Subject: Burette clamp with boss head, 20,000 a year

We supply teaching laboratories, and need a clamp that fixes straight to a stand rod and holds a burette, condenser or flask neck upright. Students set it by hand, without tools.

The glass runs from 12 mm tubes to 60 mm necks. Our stand rods are 12 to 12.7 mm, with some 19 mm frames, and the clamp must go on or come off halfway up a rod. The glass should stand at least 150 mm from the rod's axis. It must be possible to move a burette 10 mm to either side without loosening the clamp on the rod. Going from a burette to a 60 mm neck should take no more than 15 seconds, and the grip should open by itself when slackened.

The head must turn to any angle and, once locked, hold against 0.5 N m. The clamp carries 0.5 kg of glass and liquid without slipping. Students overtighten things: a finger-and-thumb turn of 0.7 N m must not bend or crack anything.

Only soft material may touch the glass, and it must come off by hand for cleaning or renewal. The clamp is wiped with water and 70% ethanol, and works beside water baths at up to 80 °C for short spells. It is not autoclaved.

Light stands tip easily, so please stay under 300 g. Packed, it must fit a 250 × 110 × 35 mm carton.

We need 20,000 a year at a works cost below 6 euros. The maker is a small metal-fittings firm. It has one assembly bench with hand presses, and wants as few separate tools as possible, so please avoid left- and right-hand versions.

# The design

**1. What the brief comes down to**

The glass weighs 5 N and hangs about 170 mm from the rod, so the clamp sees a tilting moment of about 0.9 N m, and about 1.1 N m with its own weight. That is small. The hand is the heavier load. With friction of 0.15, an M6 thread turns 0.7 N m into 0.7 / 0.00063 = 1,110 N. The screw forces therefore size the metal.

**2. Two swinging jaws, each with its own screw**

- One fixed jaw and one moving jaw would need one screw fewer. But the glass centre would shift by (60 − 12) / 2 = 24 mm between the smallest and largest glass, and a burette could not be moved sideways.
- Two sliding jaws would keep the centre. Each must travel 24 mm, which is 24 turns at 1 mm pitch, or 48 in all.
- Two jaws on one pivot, pushed by screws close to it, need 4.4 turns each. The screw bears 8 to 15 mm from the pivot and the glass lies about 66 mm out, so the pad moves some 5.5 times as far as the screw.

I take the third. To move a burette sideways, the user backs one screw out and runs the other in. The glass swings about an upright pivot, so it stays upright.

The lever also tames the hand. At 0.1 N m on a burette the screw gives 159 N, and the pad 159 × 9.8 / 66 = 24 N. Two silicone pads at friction 0.5 then hold 24 N against a weight of 5 N.

**3. Pads that still enclose a 60 mm neck**

Round 60 mm glass each jaw stands 22° open. A pad with both legs sloping 16° would then flare outward at the tip by 6° and hold by friction alone. So the root leg slopes 16° and the tip leg 23°, which still closes in by 1°. The bend has a 15 mm radius: thinner tubes lie in it, and glass over 30 mm touches both legs.

A 1.5 mm silicone sleeve covers each pad. It is stretched on, with two lips behind the pad's shoulders, and peels off. Glue would save the lips but prevent renewal.

**4. Jaws from one tool**

The lugs are 1.75 mm thick and offset from the centre line. Turn one jaw over and its lugs nest beside those of the other, 12.2 mm wide in all.

The arm is a channel, open inward, with a 4 mm back. This saves mass and houses the spring's legs. Its weakest section is about 28 mm from the pivot. At 0.7 N m on a rigid 60 mm bar the pad force is 1,110 × 14.3 / 69 = 230 N, and the stress 230 × 44.5 / 44 mm³ = 233 MPa. ZnAl4Cu1 yields at about 270 MPa, so I specify that alloy. But at a thread friction of 0.12 the same turn gives 275 MPa, so the arm's section must grow before release.

A torsion spring of 0.8 mm stainless wire round the rivet opens both jaws. With 34° of wind-up left at full opening it still gives about 21 N mm.

**5. An open hook for the rod**

A closed ring would be stiffer, but must go over the rod's end. A hook with a side mouth just over 19 mm wide goes on anywhere. The rod lies in a 100° V, 28 mm long, and an M6 screw presses it home. At 0.7 N m the thrust is about 880 N; over half the V's length it resists 880 × 14 = 12 N m of tilt.

The same thrust tries to spread the hook, so its bow carries a deep rib, 8 mm wide. I estimate 165 MPa there at 1 N m, still to be tested.

**6. Any angle, then a firm lock**

A toothed joint with 24 teeth holds well but sets only in 15° steps. Instead, the head's steel stem screws into a tapped socket and turns freely there, moving 1 mm a turn. A wing nut on the same thread runs against the socket's face. At 1 N m on its 40 mm wings it preloads the thread with 760 N. The two threads then resist about 760 × 2.7 × 0.35 = 0.7 N m.

The 29 mm thread holds 12.6 mm in the socket, 7.9 mm of nut and 8.5 mm of run-back. In bending at the socket's face, a 60 mm neck gives 5 × 141 / 10.6 mm³ = 67 MPa. The plain 27 mm behind the thread provides reach.

**7. What the cost aim decides**

Machining the hook, yoke and jaws from bar would take minutes for each piece. At 20,000 a year, die-cast zinc gives them nearly finished, with walls near 2 mm, leaving holes to drill and tap. One jaw, one cover and one knob serve every position, and all threads are M6.

**8. Making**

- Boss head: zinc, die cast with the parting in the hook's plane. The V has 0.5° of draft all one way, so the rod bears along its whole length as cast.
- Yoke: zinc, die cast round the stem. A slide forms the pocket, which widens 1° a side toward its mouth.
- Jaws: zinc, die cast, with the channel open along the pull and 1.5° of draft.
- Wing nut: zinc, die cast, with its sunk panels facing the pull.
- All castings: drilled, tapped where needed, tumbled, and plated with nickel over copper; chrome on the wing nut.
- Stem, rivet and three screws: cold-headed C10C steel, with threads rolled on the stem and screws. The stem is plated with the yoke, the rivet with nickel over copper, and the screws with zinc.
- Knobs: polypropylene, injection moulded over the screws' hexagon heads. An 8 mm shoulder on the screw seals the mould.
- Covers: silicone, pressed and cured round a steel blade, then stripped off it.
- Spring: coiled from wire.

No finished parts are bought; the firm buys in wire, zinc, polypropylene and silicone.

**9. Assembly at one bench**

1. Cast the yoke on the stem, machine it, and plate both together.
2. Work the covers onto the jaws; mould the knobs on the screws.
3. Nest the jaws and spring on a 3.9 × 12 mm slave pin.
4. Squeeze the jaws and push them into the yoke. The lugs' backs meet the pocket floor and bring the holes within 0.3 mm.
5. Push the rivet through, driving the slave pin out, and roll its hollow tail, leaving side play.
6. Run in the jaw screws.
7. Thread on the wing nut, then the boss head, and fit the boss screw.

**10. Check against the brief**

- Glass 12 to 60 mm: met; the jaws enclose 9.2 to about 62 mm.
- Rods 12 to 12.7 and 19 mm, fitted halfway up: met; the mouth is about 19.5 mm wide.
- Reach 150 mm: met, at least 163 mm.
- Burette 10 mm to either side: met, about 11.5 mm for the thinnest tube.
- Change in 15 s: to be tested. Nine turns in half-turn twists of 0.6 s take about 11 s, leaving 4 s to swap the glass; if that is too short, the jaw screws need a coarser pitch.
- Opens by itself: met; 21 N mm is left at full opening, against only friction at the pivot.
- Any angle: met. Holding 0.5 N m: 0.7 N m worked out, to be tested.
- 0.5 kg without slipping: met by working, 24 N against 5 N on the glass and 12 N m against 1.1 N m on the rod; to be tested.
- 0.7 N m by hand: not shown, and to be tested. The jaws pass at friction 0.15 but not at 0.12. The hook stays below yield by estimate; the yoke is not worked out, and must be.
- Soft, removable contact: met; only the silicone sleeves touch the glass.
- Water, ethanol: met by the plating and plastics. 80 °C for short spells: below the clamp's limit of 100 °C, but the loss of screw force is still to be measured.
- Under 300 g: met, 264 g.
- Carton: met, about 226 × 84 × 28 mm with the jaws shut, boss screw in and wings turned flat.
- Under 6 euros: not costed, which must come before release. Casting, shared tools and one thread size serve it.
- No left and right versions: met.
- Few tools: four casting dies and two moulds, besides the tools for heading, thread rolling, trimming and drilling.
- Set by hand: met, with three knobs and a wing nut.

These weak spots stay open:

- Nothing limits the torque. The 0.8 N m I want for the jaw knobs gives 266 MPa even at friction 0.15, and a strong hand on a large rigid bar can bend a jaw until the arm is made stronger.
- Zinc relaxes under load, faster when warm, so screws need retightening and long use over a hot bath is ruled out; the buyer must say if that will do.
- The screws are not captive. I have yet to ask whether they should be.
- A 60 mm neck is only just enclosed; a steeper tip leg would close in further.
- Bleach and autoclaving would attack the plated zinc.

design.py (build123d, millimetres) builds the pieces and their assembly, and ends with product, the parts list, where each made piece names the folder of its shop programs.

FILE: design.py
"""Burette clamp with boss head: two screw-set jaws on a swivelling stem."""

from math import acos, asin, atan2, cos, degrees, hypot, radians, sin, tan

from build123d import *


# The three screws and the stem are threaded M6
THREAD, PITCH = 6, 1
TAP_DRILL, DRILL_POINT, COUNTERSINK = THREAD - PITCH, 118, 7
DRAFT, EDGE, SMALL_EDGE = 2, 0.8, 0.5

# Boss head, from the apex of its V. The seat takes the standard rod 12 (12 to 12.7), and rods up to 19.
ROD_D, ROD_MAX = 12, 19
VEE_HALF, VEE_WIDTH, VEE_WALL = 50, 28, 2.6
VEE_UPPER, VEE_LOWER = 13, 10
THROAT_R, THROAT_FACE, THROAT_LEAN = ROD_MAX / 2, -24.7, 15
THROAT_DRAFT, VEE_DRAFT = 1, 0.5  # all one way, so that the rod bears along the whole V as cast
HOOK_CENTRE, HOOK_BEND = (-16, 3), 200
FLANGE_R, FLANGE_WIDTH, FLANGE_FLARE = 12.8, 13.5, 6  # the flange widens from the screw boss toward the V
COVE_R, COVE_WIDTH, COVE_CORNER, FLANGE_BLEND = 13.6, 5, 1.5, 2
RIB_ROOT, RIB_R, RIB_WIDTH, RIB_CORNER = 16.2, 19.5, 8, 2.5
HOOK_BOSS_D, HOOK_BOSS_END = 14, -35.7
HOOK_BOSS_LENGTH = THROAT_FACE - HOOK_BOSS_END
HOOK_COUNTERSINK = 8  # clears the screw's plain neck
SOCKET_D, SOCKET_END, SOCKET_BLEND = 14, 24.5, 2
SOCKET_DRILLED, SOCKET_TAPPED = 20.5, 17

# Stem, from its shoulder
STEM_D, STEM_FREE, STEM_CHAMFER = 8, 27, 0.6
STEM_THREAD, STEM_CAST_IN = 29, 17
STEM_KNURL = (STEM_FREE + 1, STEM_FREE + 10)
STEM_GROOVE, STEM_GROOVE_D = (STEM_FREE + 11, STEM_FREE + 13), 7.2

# Wing nut, from its middle
NUT_SPAN, NUT_LENGTH, NUT_HUB_D = 40, 7.6, 13.5
NUT_LAND_D, NUT_FACE = 11, -4.1
WING_THICK, WING_ROOT, WING_BLEND = 5, 9, 1.5
PANEL_RIM, PANEL_DEPTH, PANEL_DRAFT = 1.3, 0.8, 15

# Yoke, from the pivot
YOKE_APEX, YOKE_CORNER, YOKE_MOUTH = -19.5, (15.7, 21), 19
YOKE_WIDTH, YOKE_WALL = 16, 2
YOKE_SLOPE = degrees(atan2(YOKE_CORNER[1], YOKE_CORNER[0] - YOKE_APEX))
POCKET_WIDTH, POCKET_DRAFT, POCKET_CORNER = 12.4, 1, 0.4
POCKET_SIDE = -YOKE_APEX * sin(radians(YOKE_SLOPE)) - YOKE_WALL
COLLAR_D, COLLAR_END = 12, -28
DIMPLE_X, DIMPLE_R, DIMPLE_DEPTH = -23, 3, 0.6
SCREW_LEAN, SCREW_LEVER = 15, 13.3
BOSS_D, BOSS_TOP, BOSS_LENGTH, BOSS_BLEND = 11.5, 22.5, 12, 0.6

# Rivet
RIVET_D, RIVET_HEAD_D, RIVET_HEAD = 4, 7, 2
RIVET_BORE, RIVET_BORE_DEPTH, RIVET_ROLL_D, RIVET_ROLL = 2.6, 1.5, 5.8, 0.9
RIVET_LEAD = 0.4  # the blank's tail is coned to find the holes
PIVOT_HOLE = 4.1

# Jaw, from the pivot, lying shut
ARM_WIDTH, ARM_FACE, ARM_BACK, ARM_TAPER, ARM_NECK, JAW_DRAFT = 9.8, 0.5, 9, 3, 44, 1.5
ARM_ROOF, ARM_ROOT, ARM_HEEL = 2.5, 6.5, 6.4
CHANNEL_WIDTH, CHANNEL_END = 4.9, 39
CHANNEL_FLOOR, CHANNEL_CORNER = 4, 0.4
LUG_R, LUG_BLEND = 4.5, 3.5
ROOT_WIDTH, ROOT_START, ROOT_WIDEST, ROOT_END, ROOT_BLEND = 11.4, 6, 10, 28, 6  # the arm is widest under its screw
LUG_SEAT_R = POCKET_SIDE - 0.3  # pushed home, the lugs' backs line their holes up with the yoke's
INNER_LUG, OUTER_LUG = (CHANNEL_WIDTH / 2, 4.2), (-4.35, -6.1)  # offset, so that two like jaws nest
PAD_START, PAD_END, PAD_WIDTH, PAD_CORNER, PAD_BLEND = 49, 79.5, 22.8, 1.5, 3

# Jaw cover, and the glassware that the pair takes. The tip legs still close in round the largest glass, and the noses stay apart on the smallest.
GLASS_MIN, GLASS_MAX, BURETTE_D = 10, 60, 14
PAD_BACK, PAD_R = ((63.5, 12.4), 17.5, 17), 15  # apex, and the slopes of root leg and tip leg
PAD_FACE = (66, 5.9), 16, 23
COVER_START, COVER_END, COVER_WIDTH, COVER_NOSE, COVER_EDGE = 47.3, 82.9, 25, 3.5, 1
COVER_WALL, COVER_STRETCH, COVER_LIP = 1.5, 0.15, 0.8  # a sleeve, stretched over the pad; its lips hook behind the shoulders

# Knob and screws, from the face of the knob's hub
KNOB_D, KNOB_HEIGHT, HUB_D, HUB_HEIGHT = 23.5, 11.5, 13.5, 4
KNOB_PARTING = HUB_HEIGHT + EDGE
DISH_D = 18
DISH_DEPTH, DISH_DRAFT = 2.5, 10
FLUTES, FLUTE_R, FLUTE_DEPTH = 20, 2, 0.5
HEAD_AF, HEAD_HEIGHT, HEAD_SEAT = 10, 4, 3.5
SHOULDER_D, SCREW_NECK = 8, 1  # the shoulder seats and seals the screw in the knob's mould
JAW_SCREW_LENGTH, BOSS_SCREW_LENGTH = 20, 30
JAW_SCREW_POINT, BOSS_SCREW_POINT = 1.5, 0.8  # unthreaded
TIP_R, TIP_D = 5, 4.6  # the jaw screws' dome slides on the jaw, and the boss screw's flat point bears on the rod

# Torsion spring
WIRE, COIL_D, COIL_PITCH, COILS = 0.8, 7, 0.85, 4
SPRING_LEG, SPRING_PRELOAD = 15, 34  # degrees of wind-up left with the jaws fully open

AXIS_HEIGHT = 43
HOOK_TILT, NUT_TILT, NUT_GAP, BOSS_KNOB_GAP = -20, 32, 8.5, 0.1
UPPER_OPEN, LOWER_OPEN = 11.5, 6.3
SHOULDER_X = COLLAR_END - STEM_FREE
NUT_X = SHOULDER_X - NUT_LENGTH / 2
VEE_X = NUT_X + NUT_FACE - NUT_GAP - SOCKET_END


def polar(length, angle, origin=(0, 0)):
    return origin[0] + length * cos(radians(angle)), origin[1] + length * sin(radians(angle))


def slope(angle):
    return tan(radians(angle))


def across_x(x, way=1):
    """A plane square to the stem's axis, facing the jaws (1) or the boss knob (-1)."""
    return Plane((x, 0, 0), x_dir=(0, 1, 0), z_dir=(way, 0, 0))


def screw_plane(side, height):
    """A plane square to the upper (1) or lower (-1) jaw screw, at a height along it."""
    x, z = polar(height, 90 + SCREW_LEAN, polar(SCREW_LEVER, SCREW_LEAN))
    dx, dz = polar(1, 90 + SCREW_LEAN)
    return Plane((x, 0, side * z), x_dir=(0, 1, 0), z_dir=(dx, 0, side * dz))


def round_boss(face, diameter, length, crown=0):
    """A boss that ends on the plane with a rounded edge; the crown is the draft of its end."""
    r = diameter / 2
    with BuildPart(mode=Mode.PRIVATE) as boss:
        with BuildSketch(Plane.XZ) as section:
            Polygon((0, 0), (0, -length), (r, -length), (r, -r * slope(crown)), align=None)
            fillet(section.vertices().group_by(Axis.X)[-1].sort_by(Axis.Y)[-1], EDGE)
        revolve(axis=Axis.Z)
    return face.location * boss.part


def tapped_hole(face, tapped, drilled=None, countersink=COUNTERSINK):
    """A countersunk M6 hole into the plane; blind if it has a drilled depth."""
    r, core, mouth = THREAD / 2, TAP_DRILL / 2, countersink / 2
    floor = [(core, -tapped), (core, -drilled), (0, -drilled - core / slope(DRILL_POINT / 2))] if drilled else [(0, -tapped)]
    with BuildPart(mode=Mode.PRIVATE) as hole:
        with BuildSketch(Plane.XZ):
            Polygon((0, 0), (mouth, 0), (r, r - mouth), (r, -tapped), *floor, align=None)
        revolve(axis=Axis.Z)
    return face.location * hole.part


SOCKET_FACE, HOOK_BOSS_BACK, NUT_LAND = across_x(SOCKET_END), across_x(HOOK_BOSS_END, -1), across_x(NUT_FACE, -1)
STEM_PLACE = across_x(SHOULDER_X).location


def hook_throat():
    """The room for the rod: the V, whose upper flank runs on into the hook's bow, and the mouth."""
    crown = -THROAT_FACE / (cos(radians(VEE_HALF)) + sin(radians(VEE_HALF)) * slope(THROAT_LEAN))
    with BuildPart(mode=Mode.PRIVATE) as throat:
        with BuildSketch(Plane.XZ) as outline:
            Polygon((0, 0), polar(crown, 180 - VEE_HALF), polar(VEE_LOWER, 270 - THROAT_LEAN, (THROAT_FACE, 0)), polar(VEE_LOWER + 3, 180 + VEE_HALF), align=None)
            fillet(outline.vertices().sort_by(Axis.Y)[-1], THROAT_R)
            fillet(outline.vertices().sort_by(Axis.X)[-1], EDGE)
        for side in (1, -1):
            extrude(outline.sketch, side * (VEE_WIDTH / 2 + 1), taper=-side * THROAT_DRAFT)
    return Rot(0, 0, (VEE_DRAFT - THROAT_DRAFT) / sin(radians(VEE_HALF))) * throat.part


def hook_bow():
    """A flange bent round the rod, coved into a rib on its back."""
    rib, wide = RIB_WIDTH / 2, FLANGE_WIDTH / 2 + 3
    centre = (HOOK_CENTRE[0], 0, HOOK_CENTRE[1])
    with BuildPart(mode=Mode.PRIVATE) as bow:
        with BuildSketch(Plane(centre)) as section:
            corners = (RIB_R - rib * slope(DRAFT), rib), (RIB_ROOT, rib), (COVE_R, COVE_WIDTH / 2)
            Polygon((FLANGE_R / 2, 0), (RIB_R, 0), *corners, (FLANGE_R, wide), (FLANGE_R / 2, wide), align=None)
            for corner, radius in zip(corners, (RIB_CORNER, RIB_CORNER, COVE_CORNER)):
                fillet(section.vertices().sort_by_distance((*corner, 0))[0], radius)
        revolve(axis=Axis(centre, (0, -1, 0)), revolution_arc=HOOK_BEND)
        split(bisect_by=Plane((THROAT_FACE, FLANGE_WIDTH / 2, 0), z_dir=(slope(FLANGE_FLARE), -1, 0)))
        fillet(bow.faces().sort_by(Axis.Y)[-1].edges().sort_by(SortBy.LENGTH)[-1], EDGE)
        mirror(about=Plane.XZ)
    return bow.part


def boss_head_casting():
    upper, lower = polar(VEE_UPPER, 180 - VEE_HALF), polar(VEE_LOWER, 180 + VEE_HALF)
    with BuildPart() as head:
        # V-seat, with a shorter lower leg that leaves the mouth open
        with BuildSketch(Plane.XZ) as seat:
            Polygon(polar(VEE_WALL, 90 - VEE_HALF, upper), polar(-VEE_WALL, 90 - VEE_HALF, upper), polar(-VEE_WALL, 270 + VEE_HALF, lower),
                    polar(VEE_WALL, 270 + VEE_HALF, lower), (VEE_WALL / sin(radians(VEE_HALF)), 0), align=None)
            fillet(seat.vertices().sort_by(Axis.X)[-1], VEE_WALL)
        extrude(amount=VEE_WIDTH / 2, both=True, taper=DRAFT)
        # Stem socket, blended into the seat's back
        add(round_boss(SOCKET_FACE, SOCKET_D, SOCKET_END + 5))
        fillet(head.edges(Select.NEW), SOCKET_BLEND)
        # Hook, blended into the upper leg's end, and its screw boss
        add(hook_bow())
        fillet([head.edges().sort_by_distance((upper[0], side * FLANGE_WIDTH / 2, upper[1]))[0] for side in (1, -1)], FLANGE_BLEND)
        add(round_boss(HOOK_BOSS_BACK, HOOK_BOSS_D, HOOK_BOSS_LENGTH + 2))
        add(hook_throat(), mode=Mode.SUBTRACT)
    return head.part


def make_boss_head():
    with BuildPart() as head:
        add(boss_head_casting())
        add(tapped_hole(SOCKET_FACE, SOCKET_TAPPED, SOCKET_DRILLED), mode=Mode.SUBTRACT)
        add(tapped_hole(HOOK_BOSS_BACK, HOOK_BOSS_LENGTH + 1, countersink=HOOK_COUNTERSINK), mode=Mode.SUBTRACT)
    return head.part


def make_stem():
    r, core, end = STEM_D / 2, THREAD / 2, STEM_FREE + STEM_CAST_IN
    with BuildPart() as stem:
        with BuildSketch(Plane.XZ):
            Polygon((0, -STEM_THREAD), (core - STEM_CHAMFER, -STEM_THREAD), (core, STEM_CHAMFER - STEM_THREAD), (core, 0),
                    (r, r - core), (r, end - STEM_CHAMFER), (r - STEM_CHAMFER, end), (0, end), align=None)
            with Locations((STEM_GROOVE_D / 2, STEM_GROOVE[0])):
                Rectangle(r, STEM_GROOVE[1] - STEM_GROOVE[0], align=Align.MIN, mode=Mode.SUBTRACT)
        revolve(axis=Axis.Z)
    return stem.part


def wing_nut_casting():
    with BuildPart() as nut:
        with BuildSketch():
            SlotOverall(NUT_SPAN, NUT_LENGTH, rotation=90)
        extrude(amount=NUT_HUB_D, both=True, taper=DRAFT)
        # The hub runs out into the wings
        with BuildSketch(Plane.YZ) as outline:
            Circle(NUT_HUB_D / 2)
            flank = degrees(atan2(WING_THICK / 2, WING_ROOT) + acos(NUT_HUB_D / 2 / hypot(WING_ROOT, WING_THICK / 2)))
            y, z = polar(NUT_HUB_D / 2, flank)
            for side in (1, -1):
                Polygon((side * y, -z), (side * WING_ROOT, -WING_THICK / 2), (side * WING_ROOT, WING_THICK / 2), (side * y, z), align=None)
            Rectangle(NUT_SPAN + 2, WING_THICK)
            fillet([v for v in outline.vertices() if abs(abs(v.X) - WING_ROOT) < 0.01], WING_BLEND)
        extrude(amount=NUT_LENGTH, both=True, mode=Mode.INTERSECT)
        rim = nut.edges().filter_by(lambda e: min(abs((e @ 0).Z), abs((e @ 1).Z)) > 1) - nut.edges().filter_by(Axis.X)
        fillet(rim, SMALL_EDGE)
        # Sunk panels in both faces of the wings
        for side in (1, -1):
            with BuildSketch(Plane.XY.offset(side * (WING_THICK / 2 - PANEL_DEPTH))):
                SlotOverall(NUT_SPAN - 2 * PANEL_RIM, NUT_LENGTH - 2 * PANEL_RIM, rotation=90)
                Rectangle(NUT_LENGTH, 2 * (WING_ROOT + PANEL_RIM), mode=Mode.SUBTRACT)
            extrude(amount=side * 2 * PANEL_DEPTH, taper=-PANEL_DRAFT, mode=Mode.SUBTRACT)
        # Flat land that bears on the socket
        with BuildSketch(NUT_LAND):
            Circle(NUT_LAND_D / 2)
        extrude(amount=NUT_FACE)
    return nut.part


def make_wing_nut():
    with BuildPart() as nut:
        add(wing_nut_casting())
        add([tapped_hole(NUT_LAND, NUT_LENGTH), tapped_hole(across_x(NUT_LENGTH / 2), NUT_LENGTH)], mode=Mode.SUBTRACT)
    return nut.part


def yoke_pocket(end):
    """The room for the jaws, from its floor out to x = end."""
    with BuildPart(mode=Mode.PRIVATE) as pocket:
        for x in (-POCKET_SIDE, end):
            with BuildSketch(across_x(x)):
                height = POCKET_SIDE / cos(radians(YOKE_SLOPE)) + x * slope(YOKE_SLOPE)
                RectangleRounded(POCKET_WIDTH + 2 * (x + POCKET_SIDE) * slope(POCKET_DRAFT), 2 * height, SMALL_EDGE)
        loft(ruled=True)
        fillet(pocket.edges().group_by(Axis.X)[0], POCKET_CORNER)
    return pocket.part


def yoke_casting():
    top, bottom = YOKE_CORNER, (YOKE_CORNER[0], -YOKE_CORNER[1])
    with BuildPart() as yoke:
        with BuildSketch(Plane.XZ):
            with BuildLine():
                Polyline(top, (YOKE_APEX, 0), bottom)
                ThreePointArc(bottom, (YOKE_MOUTH, 0), top)
            make_face()
        extrude(amount=YOKE_WIDTH / 2, taper=DRAFT)
        fillet(yoke.edges().group_by(Axis.Y)[0].filter_by(lambda e: abs(e.center().Z) > 1), EDGE)
        # Collar and screw bosses, blended into the sloping walls
        collar = round_boss(across_x(COLLAR_END, -1), COLLAR_D, -COLLAR_END, crown=DRAFT)
        for boss in (collar, *(round_boss(screw_plane(side, BOSS_TOP), BOSS_D, BOSS_LENGTH) for side in (1, -1))):
            add(split(boss, Plane.XZ, mode=Mode.PRIVATE))
            fillet(yoke.edges(Select.NEW).filter_by(lambda e: e.center().Y < -1), BOSS_BLEND)
        mirror(about=Plane.XZ)
        add(yoke_pocket(YOKE_MOUTH + 1), mode=Mode.SUBTRACT)
        # Dimple in the collar
        with Locations((DIMPLE_X, DIMPLE_DEPTH - DIMPLE_R - COLLAR_D / 2, 0)):
            Sphere(DIMPLE_R, mode=Mode.SUBTRACT)
    return yoke.part


def make_yoke():
    with BuildPart() as yoke:
        add(yoke_casting())
        add(STEM_PLACE * make_stem(), mode=Mode.SUBTRACT)
        add([tapped_hole(screw_plane(side, BOSS_TOP), BOSS_LENGTH + 1) for side in (1, -1)], mode=Mode.SUBTRACT)
        with Locations(Plane.XZ):
            Hole(PIVOT_HOLE / 2)
    return yoke.part


def pad_point(x, rise=0, vee=PAD_FACE):
    """The point at x that lies so far above one of the cover's two V faces."""
    apex, root, tip = vee
    lean = root if x < apex[0] else tip
    return x, apex[1] + rise / cos(radians(lean)) - abs(x - apex[0]) * slope(lean)


def pad_bend(rise, vee=PAD_FACE):
    """Where both legs meet, so far above that face."""
    apex, root, tip = vee
    return polar(rise / cos(radians(root + tip) / 2), 90 + (root - tip) / 2, apex)


def pad_band(start, end, wall=0):
    """The cover's side view between two x, less a wall on each face."""
    with BuildSketch(mode=Mode.PRIVATE) as band:
        with BuildLine():
            for rise, vee in ((wall, PAD_FACE), (-wall, PAD_BACK)):
                FilletPolyline(pad_point(start, rise, vee), pad_bend(rise, vee), pad_point(end, rise, vee), radius=PAD_R + rise)
            for x in (start, end):
                Line(pad_point(x, wall), pad_point(x, -wall, PAD_BACK))
        make_face()
    return band.sketch


def back_point(x):
    """The point at x on the arm's back."""
    return x, ARM_BACK - x * slope(ARM_TAPER)


HEEL = back_point(ARM_HEEL)
PAD_DEPTH = COVER_WALL - COVER_STRETCH
ARM_START = polar(LUG_R, degrees(asin(ARM_FACE / LUG_R)))


def jaw_channel():
    """The hollow in the arm's inner face. It seats a leg of the spring, and widens under the roof of the root for the other jaw's lug."""
    with BuildPart(mode=Mode.PRIVATE) as channel:
        with BuildSketch() as plan:
            with BuildLine():
                end = CenterArc((CHANNEL_END - INNER_LUG[0], 0), INNER_LUG[0], -90, 180)
                Polyline(end @ 1, (-LUG_R, INNER_LUG[0]), (-LUG_R, OUTER_LUG[0]), (ARM_ROOT, OUTER_LUG[0]), (ARM_ROOT, -INNER_LUG[0]), end @ 0)
            make_face()
            fillet(plan.vertices().filter_by_position(Axis.X, -ARM_ROOT, ARM_ROOT + 1), EDGE)
        extrude(amount=ARM_BACK, taper=JAW_DRAFT)
        split(bisect_by=Plane((0, 0, ARM_BACK - CHANNEL_FLOOR), z_dir=(slope(ARM_TAPER), 0, 1)), keep=Keep.BOTTOM)
        fillet(channel.faces().sort_by(Axis.Z)[-1].edges(), CHANNEL_CORNER)
    return channel.part


def lug_slot():
    """The room between the lugs, behind and below the roof."""
    with BuildPart(mode=Mode.PRIVATE) as slot:
        for front, way in ((ARM_ROOF, 1), (ARM_ROOT, -1)):
            with BuildSketch():
                with Locations((front, OUTER_LUG[0])):
                    Rectangle(front + POCKET_SIDE, INNER_LUG[0] - OUTER_LUG[0], align=(Align.MAX, Align.MIN))
            extrude(amount=way * ARM_BACK, taper=-JAW_DRAFT)
    return slot.part


def jaw_casting():
    arm = ARM_WIDTH / 2
    top, under = degrees(atan2(HEEL[1], HEEL[0]) + acos(LUG_SEAT_R / hypot(*HEEL))), degrees(acos(LUG_R / LUG_SEAT_R))
    with BuildPart() as jaw:
        # Side view: eye, arm and bent pad
        with BuildSketch(Plane.XZ) as side:
            with BuildLine():
                seat = CenterArc((0, 0), LUG_SEAT_R, top, 180 - top)
                eye = ThreePointArc(polar(LUG_R, 180 + under), (0, -LUG_R), ARM_START)
                Line(seat @ 1, eye @ 0)
                Polyline(eye @ 1, pad_point(ARM_NECK, PAD_DEPTH), pad_point(PAD_START, PAD_DEPTH), back_point(PAD_START), HEEL, seat @ 0)
            make_face()
            fillet(side.vertices().sort_by_distance(eye @ 1)[0], LUG_BLEND)
            add(pad_band(ARM_NECK, PAD_END + 1, PAD_DEPTH))
        extrude(amount=PAD_WIDTH, both=True)
        # Plan, with draft
        with BuildSketch() as plan:
            Polygon((-ARM_BACK, OUTER_LUG[1]), (ROOT_WIDEST, OUTER_LUG[1]), (ROOT_END, -arm), (PAD_END, -arm), (PAD_END, arm), (ROOT_END, arm),
                    (ROOT_WIDEST, ROOT_WIDTH / 2), (ROOT_START, INNER_LUG[1]), (-ARM_BACK, INNER_LUG[1]), align=None)
            with Locations((PAD_START, 0)):
                RectangleRounded(PAD_END - PAD_START, PAD_WIDTH, PAD_CORNER, align=(Align.MIN, Align.CENTER))
            fillet(plan.vertices().filter_by_position(Axis.X, 0, ARM_NECK), ROOT_BLEND)
            fillet([plan.vertices().sort_by_distance((PAD_START, y, 0))[0] for y in (arm, -arm)], PAD_BLEND)
        extrude(amount=2 * ARM_BACK, both=True, taper=JAW_DRAFT, mode=Mode.INTERSECT)
        add([jaw_channel(), lug_slot()], mode=Mode.SUBTRACT)
    return jaw.part


def make_jaw():
    with BuildPart() as jaw:
        add(jaw_casting())
        with Locations(Plane.XZ):
            Hole(PIVOT_HOLE / 2)
    return jaw.part


def cover_pocket(start):
    """The room for the pad, from x = start. It is moulded smaller than the pad, and narrows to a lip on each side at the mouth."""
    width = COVER_WIDTH - 2 * COVER_WALL
    with BuildPart(mode=Mode.PRIVATE) as pocket:
        with BuildSketch(Plane.XZ):
            add(pad_band(start, PAD_END + 1, COVER_WALL))
        extrude(amount=COVER_WIDTH, both=True)
        with BuildSketch():
            with Locations((PAD_START, 0)):
                RectangleRounded(PAD_END - PAD_START, width, EDGE, align=(Align.MIN, Align.CENTER))
                Rectangle(2 * (PAD_START - start), width - 2 * COVER_LIP)
        extrude(amount=2 * ARM_BACK, both=True, mode=Mode.INTERSECT)
    return pocket.part


def make_jaw_cover():
    with BuildPart() as cover:
        with BuildSketch(Plane.XZ) as side:
            add(pad_band(COVER_START, COVER_END))
            fillet(side.vertices().sort_by(Axis.Y)[0], COVER_NOSE)
        extrude(amount=COVER_WIDTH / 2, both=True)
        crest = cover.edges().filter_by(Axis.Y).group_by(Axis.X)[-1].sort_by(Axis.Z)[-1]
        fillet([crest, *(e for e in cover.edges() if e.center().X > PAD_START and abs(e.center().Y) > 1)], COVER_EDGE)
        add(cover_pocket(ARM_NECK), mode=Mode.SUBTRACT)
    return cover.part


def make_screw(length, domed):
    r, tip, shoulder = THREAD / 2, TIP_D / 2, SHOULDER_D / 2
    with BuildPart() as screw:
        with BuildSketch(Plane.XZ):
            with BuildLine():
                middle = (0, -length)
                point = TangentArc(middle, (tip, TIP_R - (TIP_R**2 - tip**2) ** 0.5 - length), tangent=(1, 0)) if domed else Line(middle, (tip, -length))
                Polyline(point @ 1, (r, (point @ 1).Y + r - tip), (r, 0), (shoulder, 0), (shoulder, HEAD_SEAT), (0, HEAD_SEAT), middle)
            make_face()
        revolve(axis=Axis.Z)
        with BuildSketch(Plane.XY.offset(HEAD_SEAT)):
            RegularPolygon(HEAD_AF / 2, 6, major_radius=False)
        extrude(amount=HEAD_HEIGHT)
    return screw.part


def make_jaw_screw():
    return make_screw(JAW_SCREW_LENGTH, domed=True)


def make_boss_screw():
    return make_screw(BOSS_SCREW_LENGTH, domed=False)


def knob_body():
    r, hub, dish, lean = KNOB_D / 2, HUB_D / 2, DISH_D / 2, slope(DRAFT)
    floor = KNOB_HEIGHT - DISH_DEPTH
    with BuildPart() as knob:
        with BuildSketch(Plane.XZ) as section:
            Polygon((0, 0), (hub - HUB_HEIGHT * lean, 0), (hub, HUB_HEIGHT), (r, HUB_HEIGHT), (r - (KNOB_HEIGHT - HUB_HEIGHT) * lean, KNOB_HEIGHT),
                    (dish, KNOB_HEIGHT), (dish - DISH_DEPTH * slope(DISH_DRAFT), floor), (0, floor), align=None)
            fillet([v for v in section.vertices() if v.X > 1], EDGE)
        revolve(axis=Axis.Z)
        with BuildSketch(Plane.XY.offset(KNOB_PARTING)):
            with Locations((r + FLUTE_R - FLUTE_DEPTH, 0)):
                Circle(FLUTE_R)
        flute = extrude(amount=KNOB_HEIGHT, both=True, taper=-DRAFT, mode=Mode.PRIVATE)
        with PolarLocations(0, FLUTES, start_angle=180 / FLUTES):
            add(flute, mode=Mode.SUBTRACT)
    return knob.part


def make_knob():
    with BuildPart() as knob:
        add(knob_body())
        add(make_jaw_screw(), mode=Mode.SUBTRACT)
    return knob.part


def make_rivet(tail=None):
    """As set; with a tail, the blank whose hollow end stands out that far."""
    r, end = RIVET_D / 2, -YOKE_WIDTH - (tail or RIVET_ROLL)
    with BuildPart() as rivet:
        with BuildSketch(Plane.XZ) as section:
            Polygon((0, RIVET_HEAD), (0, RIVET_BORE_DEPTH - YOKE_WIDTH), (RIVET_BORE / 2, RIVET_BORE_DEPTH - YOKE_WIDTH), (RIVET_BORE / 2, end),
                    (r, end), (r, 0), (RIVET_HEAD_D / 2, 0), (RIVET_HEAD_D / 2, RIVET_HEAD), align=None)
            fillet(section.vertices().sort_by_distance((RIVET_HEAD_D, RIVET_HEAD, 0))[0], SMALL_EDGE)
            if tail:
                chamfer(section.vertices().sort_by_distance((r, end, 0))[0], RIVET_LEAD)
            else:
                with Locations((r, end)):
                    Rectangle(RIVET_ROLL_D / 2 - r, RIVET_ROLL, align=Align.MIN)
                fillet(section.vertices().group_by(Axis.Y)[0], SMALL_EDGE)
        revolve(axis=Axis.Z)
    return rivet.part


# A spring leg leaves the coil on a tangent, and its tip lies on the channel's floor.
LEG_REACH = (COIL_D + WIRE) / 2
LEG_ANGLE = degrees(asin((ARM_BACK - CHANNEL_FLOOR) * cos(radians(ARM_TAPER)) / hypot(SPRING_LEG, LEG_REACH)) - atan2(LEG_REACH, SPRING_LEG)) - ARM_TAPER
SPRING_WRAP = COILS * 360 + 180 - 2 * LEG_ANGLE - UPPER_OPEN - LOWER_OPEN
SPRING_HEIGHT = COIL_PITCH * SPRING_WRAP / 360
SPRING_TIPS = (COIL_D / 2, -SPRING_LEG, 0), (*polar(SPRING_LEG, SPRING_WRAP + 90, polar(COIL_D / 2, SPRING_WRAP)), SPRING_HEIGHT)


def make_torsion_spring():
    with BuildPart() as spring:
        with BuildLine() as path:
            coil = Helix(COIL_PITCH, SPRING_HEIGHT, COIL_D / 2)
            Line(SPRING_TIPS[0], coil @ 0)
            Line(coil @ 1, SPRING_TIPS[1])
        with BuildSketch(Plane(SPRING_TIPS[0], z_dir=(0, 1, 0))):
            Circle(WIRE / 2)
        sweep(path=path.line, is_frenet=True)
    return spring.part


def knob_height(opening):
    """Where a knob's hub stands along its screw when the jaw is open by that angle."""
    lean = radians(SCREW_LEAN + ARM_TAPER - opening)
    return (ARM_BACK * cos(radians(ARM_TAPER)) + TIP_R - SCREW_LEVER * sin(lean)) / cos(lean) - TIP_R + JAW_SCREW_LENGTH


def jaw_turn(start, end):
    """Degrees of the knob, inward, that take its jaw from one opening to another."""
    return (knob_height(start) - knob_height(end)) / PITCH * 360


def jaw_opening(glass):
    """Each jaw's angle round a cylinder of that diameter, which lies in the bend or, if larger, on both legs."""
    x, z = pad_bend(-max(glass / 2, PAD_R))
    return degrees(asin(min(glass / 2 - PAD_R, 0) / hypot(x, z)) - atan2(z, x))


def boss_turn(rod):
    """Degrees of the boss knob, inward, at which its screw meets a rod of that diameter."""
    tip = HOOK_BOSS_END - BOSS_KNOB_GAP + BOSS_SCREW_LENGTH
    return (-rod / 2 / sin(radians(VEE_HALF)) - rod / 2 - tip) / PITCH * 360


# Fully open, a jaw's heel lies on the yoke's wall.
FULL_OPEN = YOKE_SLOPE + degrees(asin(POCKET_SIDE / hypot(*HEEL)) - atan2(HEEL[1], HEEL[0]))
# Fully shut, the covers' noses meet.
NOSE_CENTRE = pad_point(COVER_END - COVER_NOSE, COVER_NOSE)
FULL_SHUT = degrees(asin(COVER_NOSE / hypot(*NOSE_CENTRE)) - atan2(NOSE_CENTRE[1], NOSE_CENTRE[0]))

if __name__ == "__main__":
    pivot = Pos(0, 0, AXIS_HEIGHT)
    boss = pivot * Pos(VEE_X, 0, 0) * Rot(HOOK_TILT, 0, 0)
    nut = pivot * Pos(NUT_X, 0, 0) * Rot(NUT_TILT, 0, 0)
    jaws = pivot * Rot(0, -UPPER_OPEN, 0), pivot * Rot(180, 0, 0) * Rot(0, -LOWER_OPEN, 0)
    knobs = (pivot * screw_plane(1, knob_height(UPPER_OPEN)).location, pivot * screw_plane(-1, knob_height(LOWER_OPEN)).location,
             boss * across_x(HOOK_BOSS_END - BOSS_KNOB_GAP, -1).location)
    coil = pivot * Plane.XZ.offset(-SPRING_HEIGHT / 2).location * Rot(0, 0, 90 + LEG_ANGLE + UPPER_OPEN)
    jaw, cover, knob, jaw_screw = make_jaw(), make_jaw_cover(), make_knob(), make_jaw_screw()
    assembly = Compound(children=[
        boss * make_boss_head(),  # Boss head-1
        knobs[2] * make_boss_screw(),  # Boss screw-1
        pivot * STEM_PLACE * make_stem(),  # Stem-1
        nut * make_wing_nut(),  # Wing nut-1
        pivot * make_yoke(),  # Yoke-1
        pivot * Plane.XZ.offset(YOKE_WIDTH / 2).location * make_rivet(),  # Rivet-1
        coil * make_torsion_spring(),  # Torsion spring-1
        *[place * jaw for place in jaws],  # Jaw
        *[place * cover for place in jaws],  # Jaw cover
        *[place * jaw_screw for place in knobs[:2]],  # Jaw screw
        *[place * knob for place in knobs],  # Knob
    ])

    def at(place, *point):
        return list((place * Pos(*point)).position)

    def thread(male, start, end):
        return {"male": male, "d": THREAD, "pitch": PITCH, "from": list(start), "to": list(end)}

    def tapped(face, depth):
        return thread(False, face.origin, face.origin - face.z_dir * depth)

    def act(name, joint, start, end, grip, where, hold, by, running, seat=0, peak=0):
        """A turn by hand at a running torque in N mm, which rises to a peak over the last degrees."""
        curve = [[start, running], [end - seat, running], [end, peak]] if seat else [[start, running], [end, running]]
        return {"act": name, "joint": joint, "from": start, "to": end, "grip": grip, "at": where, "hold": hold, "by": by, "curve": curve, "source": "worked"}

    centre = at(pivot, 0, 0, 0)
    rims = [at(place, KNOB_D / 2, 0, HUB_HEIGHT + 2) for place in knobs]
    upper_way, lower_way = screw_plane(1, 0).z_dir, screw_plane(-1, 0).z_dir
    shut = 2 * FULL_SHUT - UPPER_OPEN - LOWER_OPEN
    # A screw's range runs from where it leaves its thread.
    upper_range = [(knob_height(UPPER_OPEN) - BOSS_TOP - JAW_SCREW_LENGTH) / PITCH * 360, jaw_turn(UPPER_OPEN, UPPER_OPEN + shut)]
    lower_range = [(knob_height(LOWER_OPEN) - BOSS_TOP - JAW_SCREW_LENGTH) / PITCH * 360, jaw_turn(LOWER_OPEN, LOWER_OPEN + shut)]
    boss_range = [-BOSS_SCREW_LENGTH / PITCH * 360, BOSS_KNOB_GAP / PITCH * 360]
    engaged = VEE_X + SOCKET_END - SHOULDER_X + STEM_THREAD
    swivel_range = [-(engaged / PITCH + 1) * 360, (SOCKET_TAPPED - engaged) / PITCH * 360]
    upper_wide, lower_wide = jaw_turn(UPPER_OPEN, FULL_OPEN), jaw_turn(LOWER_OPEN, FULL_OPEN)
    upper_grip, lower_grip = jaw_turn(UPPER_OPEN, jaw_opening(BURETTE_D)), jaw_turn(LOWER_OPEN, jaw_opening(BURETTE_D))
    boss_wide, boss_grip = boss_turn(ROD_MAX), boss_turn(ROD_D)
    skew = radians(YOKE_SLOPE - SCREW_LEAN)
    boss_thread = BOSS_TOP - (POCKET_SIDE + SCREW_LEVER * sin(skew)) / cos(skew)
    upright, locked = -HOOK_TILT, NUT_GAP / PITCH * 360
    # Degrees past contact in which the hook, the nut's thread, and both jaws with their covers take up the hand's torque
    boss_seat, lock_seat, jaw_seat = 50, 20, 35
    boss_drive, jaw_drive = [["Boss screw-1", "Boss head-1"]], ["Torsion spring-1", ["Jaw screw-1", "Yoke-1"]]

    product = {
        "name": "Burette clamp with boss head",
        "yearly": 20000,
        "pieces": {
            # The zinc is ZnAl4Cu1 (ZP0410)
            "Boss head": {"folder": "boss_head", "material": "zinc", "finish": "nickel",
                          "threads": [tapped(SOCKET_FACE, SOCKET_TAPPED), tapped(HOOK_BOSS_BACK, HOOK_BOSS_LENGTH)]},
            "Boss screw": {"folder": "boss_screw", "material": "cold-heading steel C10C", "finish": "zinc steel",
                           "threads": [thread(True, (0, 0, BOSS_SCREW_POINT - BOSS_SCREW_LENGTH), (0, 0, -SCREW_NECK))]},
            "Stem": {"folder": "stem", "material": "cold-heading steel C10C", "finish": "nickel",
                     "threads": [thread(True, (0, 0, -STEM_THREAD), (0, 0, -PITCH))]},
            "Wing nut": {"folder": "wing_nut", "material": "zinc", "finish": "chrome", "threads": [tapped(NUT_LAND, NUT_LENGTH / 2 - NUT_FACE)]},
            "Yoke": {"folder": "yoke", "material": "zinc", "finish": "nickel", "threads": [tapped(screw_plane(side, BOSS_TOP), boss_thread) for side in (1, -1)]},
            "Rivet": {"folder": "rivet", "material": "cold-heading steel C10C", "finish": "nickel", "set": True},
            "Torsion spring": {"folder": "spring", "material": "stainless spring steel 301", "finish": "stainless steel"},
            "Jaw": {"folder": "jaw", "material": "zinc", "finish": "nickel"},
            "Jaw cover": {"folder": "jaw_cover", "material": "silicone", "finish": "#3650a8 rubber"},  # a heat-stabilised grade
            "Jaw screw": {"folder": "jaw_screw", "material": "cold-heading steel C10C", "finish": "zinc steel",
                          "threads": [thread(True, (0, 0, JAW_SCREW_POINT - JAW_SCREW_LENGTH), (0, 0, -SCREW_NECK))]},
            "Knob": {"folder": "knob", "material": "PP", "finish": "#3a5cb4 plastic"},
        },
        "bodies": {
            "boss": ["Boss head-1"],
            "boss knob": ["Boss screw-1", "Knob-3"],
            "head": ["Stem-1", "Yoke-1", "Rivet-1", "Torsion spring-1"],  # the spring floats on the rivet, and its legs go with the jaws
            "nut": ["Wing nut-1"],
            "upper arm": ["Jaw-1", "Jaw cover-1"],
            "lower arm": ["Jaw-2", "Jaw cover-2"],
            "upper knob": ["Jaw screw-1", "Knob-1"],
            "lower knob": ["Jaw screw-2", "Knob-2"],
        },
        "joins": [
            ["Yoke-1", "Stem-1", "overmould"],  # die cast round the stem's knurl and groove
            ["Rivet-1", "Yoke-1", "stake"],
            ["Jaw cover-1", "Jaw-1", "snap"], ["Jaw cover-2", "Jaw-2", "snap"],  # worked on along the bent pad, and peeled off to clean or renew
            ["Knob-1", "Jaw screw-1", "overmould"], ["Knob-2", "Jaw screw-2", "overmould"], ["Knob-3", "Boss screw-1", "overmould"],
        ],
        "joints": [
            {"name": "boss screw", "type": "screw", "on": "boss", "moves": "boss knob", "at": at(knobs[2], 0, 0, 0), "axis": [1, 0, 0],
             "pitch": PITCH, "range": boss_range, "comes_out": True},
            {"name": "swivel", "type": "screw", "on": "boss", "moves": "head", "at": at(boss, SOCKET_END, 0, 0), "axis": [-1, 0, 0],
             "pitch": PITCH, "range": swivel_range, "comes_out": True, "holds_by": ["Wing nut-1", "Boss head-1"]},
            # The nut's run back ends where the stem's thread runs out; it comes off only once the boss head is off.
            {"name": "lock", "type": "screw", "on": "head", "moves": "nut", "at": at(pivot, NUT_X, 0, 0), "axis": [-1, 0, 0],
             "pitch": PITCH, "range": [0, locked]},
            {"name": "upper screw", "type": "screw", "on": "head", "moves": "upper knob", "at": at(knobs[0], 0, 0, 0), "axis": list(-upper_way),
             "pitch": PITCH, "range": upper_range, "comes_out": True},
            {"name": "lower screw", "type": "screw", "on": "head", "moves": "lower knob", "at": at(knobs[1], 0, 0, 0), "axis": list(-lower_way),
             "pitch": PITCH, "range": lower_range, "comes_out": True},
            {"name": "upper jaw", "type": "hinge", "on": "head", "moves": "upper arm", "at": centre, "axis": [0, -1, 0], "range": [shut, FULL_OPEN - UPPER_OPEN]},
            {"name": "lower jaw", "type": "hinge", "on": "head", "moves": "lower arm", "at": centre, "axis": [0, 1, 0], "range": [shut, FULL_OPEN - LOWER_OPEN]},
        ],
        "followers": [
            {"joint": "upper jaw", "between": ["Jaw-1", "Jaw screw-1"], "toward": 1},
            {"joint": "lower jaw", "between": ["Jaw-2", "Jaw screw-2"], "toward": 1},
        ],
        "stops": [
            {"joint": "boss screw", "at": boss_range[1], "between": ["Knob-3", "Boss head-1"]},
            {"joint": "lock", "at": locked, "between": ["Wing nut-1", "Boss head-1"]},
            {"joint": "upper jaw", "at": FULL_OPEN - UPPER_OPEN, "between": ["Jaw-1", "Yoke-1"]},
            {"joint": "lower jaw", "at": FULL_OPEN - LOWER_OPEN, "between": ["Jaw-2", "Yoke-1"]},
            {"joint": "upper jaw", "at": shut, "between": ["Jaw cover-1", "Jaw cover-2"]},
            {"joint": "lower jaw", "at": shut, "between": ["Jaw cover-2", "Jaw cover-1"]},
        ],
        "springs": [{"copy": "Torsion spring-1", "from": ["upper arm", at(coil, *SPRING_TIPS[0])], "to": ["lower arm", at(coil, *SPRING_TIPS[1])]}],
        # Yoke and knobs are cast or moulded over their inserts, and the threaded pieces are screwed in
        "order": [
            {"put": ["Stem-1"]},
            {"put": ["Yoke-1"], "from": [1, 0, 0], "travel": 20},
            {"group": "upper jaw", "steps": [{"put": ["Jaw-1"]}, {"put": ["Jaw cover-1"], "along": "Jaw-1"}]},
            {"group": "lower jaw", "steps": [{"put": ["Jaw-2"]}, {"put": ["Jaw cover-2"], "along": "Jaw-2"}]},
            # Jaws and spring are nested on the bench's slave pin, 3.9 x 12, and pushed home in the yoke; the rivet drives that pin out.
            {"group": "jaws", "steps": [{"put": ["@lower jaw"]}, {"put": ["Torsion spring-1"], "from": [0, 0, 1], "travel": 20},
                                        {"put": ["@upper jaw"], "from": [0, 0, 1], "travel": 25}]},
            {"put": ["@jaws"], "from": [1, 0, 0], "travel": 30},
            {"put": ["Rivet-1"], "from": [0, -1, 0], "travel": 22},
            {"group": "upper knob", "steps": [{"put": ["Jaw screw-1"]}, {"put": ["Knob-1"], "from": list(upper_way), "travel": 15}]},
            {"group": "lower knob", "steps": [{"put": ["Jaw screw-2"]}, {"put": ["Knob-2"], "from": list(lower_way), "travel": 15}]},
            {"group": "boss knob", "steps": [{"put": ["Boss screw-1"]}, {"put": ["Knob-3"], "from": [-1, 0, 0], "travel": 15}]},
            {"put": ["@upper knob"], "from": list(upper_way), "travel": 22},
            {"put": ["@lower knob"], "from": list(lower_way), "travel": 22},
            {"put": ["Wing nut-1"], "from": [-1, 0, 0], "travel": 32},
            {"put": ["Boss head-1"], "from": [-1, 0, 0], "travel": 16},
            {"put": ["@boss knob"], "from": [-1, 0, 0], "travel": 34},
        ],
        "show": [
            {"move": {"boss screw": boss_grip}, "seconds": 1},
            {"move": {"swivel": upright + 90}, "seconds": 0.8},
            {"move": {"swivel": upright}, "seconds": 0.7},
            {"move": {"lock": locked - upright}, "seconds": 1},
            {"move": {"upper screw": upper_wide, "lower screw": lower_wide}, "seconds": 1.2},
            {"move": {"upper screw": upper_grip, "lower screw": lower_grip}, "seconds": 1.6},
        ],
        "stands": False,
        "mounted": ["Boss head-1"],  # clamped on a stand rod, which is no part of the product
        "carries": [{"on": ["Jaw cover-1", "Jaw cover-2"], "newtons": 5, "way": [0, 1, 0]}],  # in use, rod and glass stand upright, along the pivot
        "spec": {
            "size": [225, None, 90],
            "mates": [["Boss head-1", "rod 12"]],  # the V-seat takes this rod
            "meets": ["water", "ethanol"],
            "range_c": [0, 100],  # the limit of zinc, which relaxes when warm, so that the screws want retightening; only the covers bear more
            "work": [{"drive": "upper screw", "by": "finger", "out": "upper jaw", "travel": jaw_opening(GLASS_MAX) - jaw_opening(GLASS_MIN), "newtons": 50 * PAD_FACE[0][0]}],
            # Glass is gripped with 0.1 to 0.3 N m; the jaws also bear a firm turn, a little less than the boss takes.
            "loads": [{"joint": "boss screw", "newton_metres": 1}, {"joint": "lock", "newton_metres": 1.5},
                      {"joint": "upper screw", "newton_metres": 0.8}, {"joint": "lower screw", "newton_metres": 0.8}],
            "acts": [
                act("open the boss", "boss screw", 0, boss_wide, "Knob-3", rims[2], "Boss head-1", [*boss_drive, "drag of the plated thread"], 3),
                {"act": "hook it on the stand rod", "mate": "rod 12", "grip": "Boss head-1", "at": at(boss, SOCKET_END / 2, 0, SOCKET_D / 2),
                 "by": ["its weight"], "curve": [[0, 2.6], [25, 2.6]], "source": "worked"},
                act("tighten the boss on the rod", "boss screw", boss_wide, boss_grip + boss_seat, "Knob-3", rims[2], "Boss head-1",
                    [*boss_drive, "stand rod in the V"], 3, seat=boss_seat, peak=800),
                act("set the angle", "swivel", 0, upright, "Yoke-1", at(pivot, 8, -YOKE_WIDTH / 2, 10), "Boss head-1", [["Stem-1", "Boss head-1"]], 6),
                act("lock the wing nut", "lock", 0, locked - upright + lock_seat, "Wing nut-1", at(nut, 0, NUT_SPAN / 2 - 4, WING_THICK / 2), "Yoke-1",
                    [["Wing nut-1", "Stem-1"], ["Wing nut-1", "Boss head-1"]], 3, seat=lock_seat, peak=1000),
                act("open each jaw", "upper screw", 0, upper_wide, "Knob-1", rims[0], "Yoke-1", jaw_drive, 4),
                {"act": "insert the burette", "mate": "burette", "by": ["its weight"], "curve": [[0, 2], [40, 2]], "source": "worked"},
                act("close each jaw on the burette", "upper screw", upper_wide, upper_grip + jaw_seat, "Knob-1", rims[0], "Yoke-1",
                    [*jaw_drive, "silicone squeezed on the glass"], 5, seat=jaw_seat, peak=200),
                {"act": "release the burette", "joint": "upper screw", "from": upper_grip + jaw_seat, "to": upper_grip - 720, "grip": "Knob-1", "at": rims[0],
                 "hold": "Yoke-1", "by": [*jaw_drive, "silicone squeezed on the glass"],
                 "curve": [[upper_grip + jaw_seat, 130], [upper_grip, 4], [upper_grip - 720, 4]], "source": "worked"},
                {"act": "slacken the boss to change height", "joint": "boss screw", "from": boss_grip + boss_seat, "to": boss_grip - 120, "grip": "Knob-3", "at": rims[2],
                 "hold": "Boss head-1", "by": [*boss_drive, "stand rod in the V"],
                 "curve": [[boss_grip + boss_seat, 600], [boss_grip, 3], [boss_grip - 120, 3]], "source": "worked"},
            ],
        },
    }
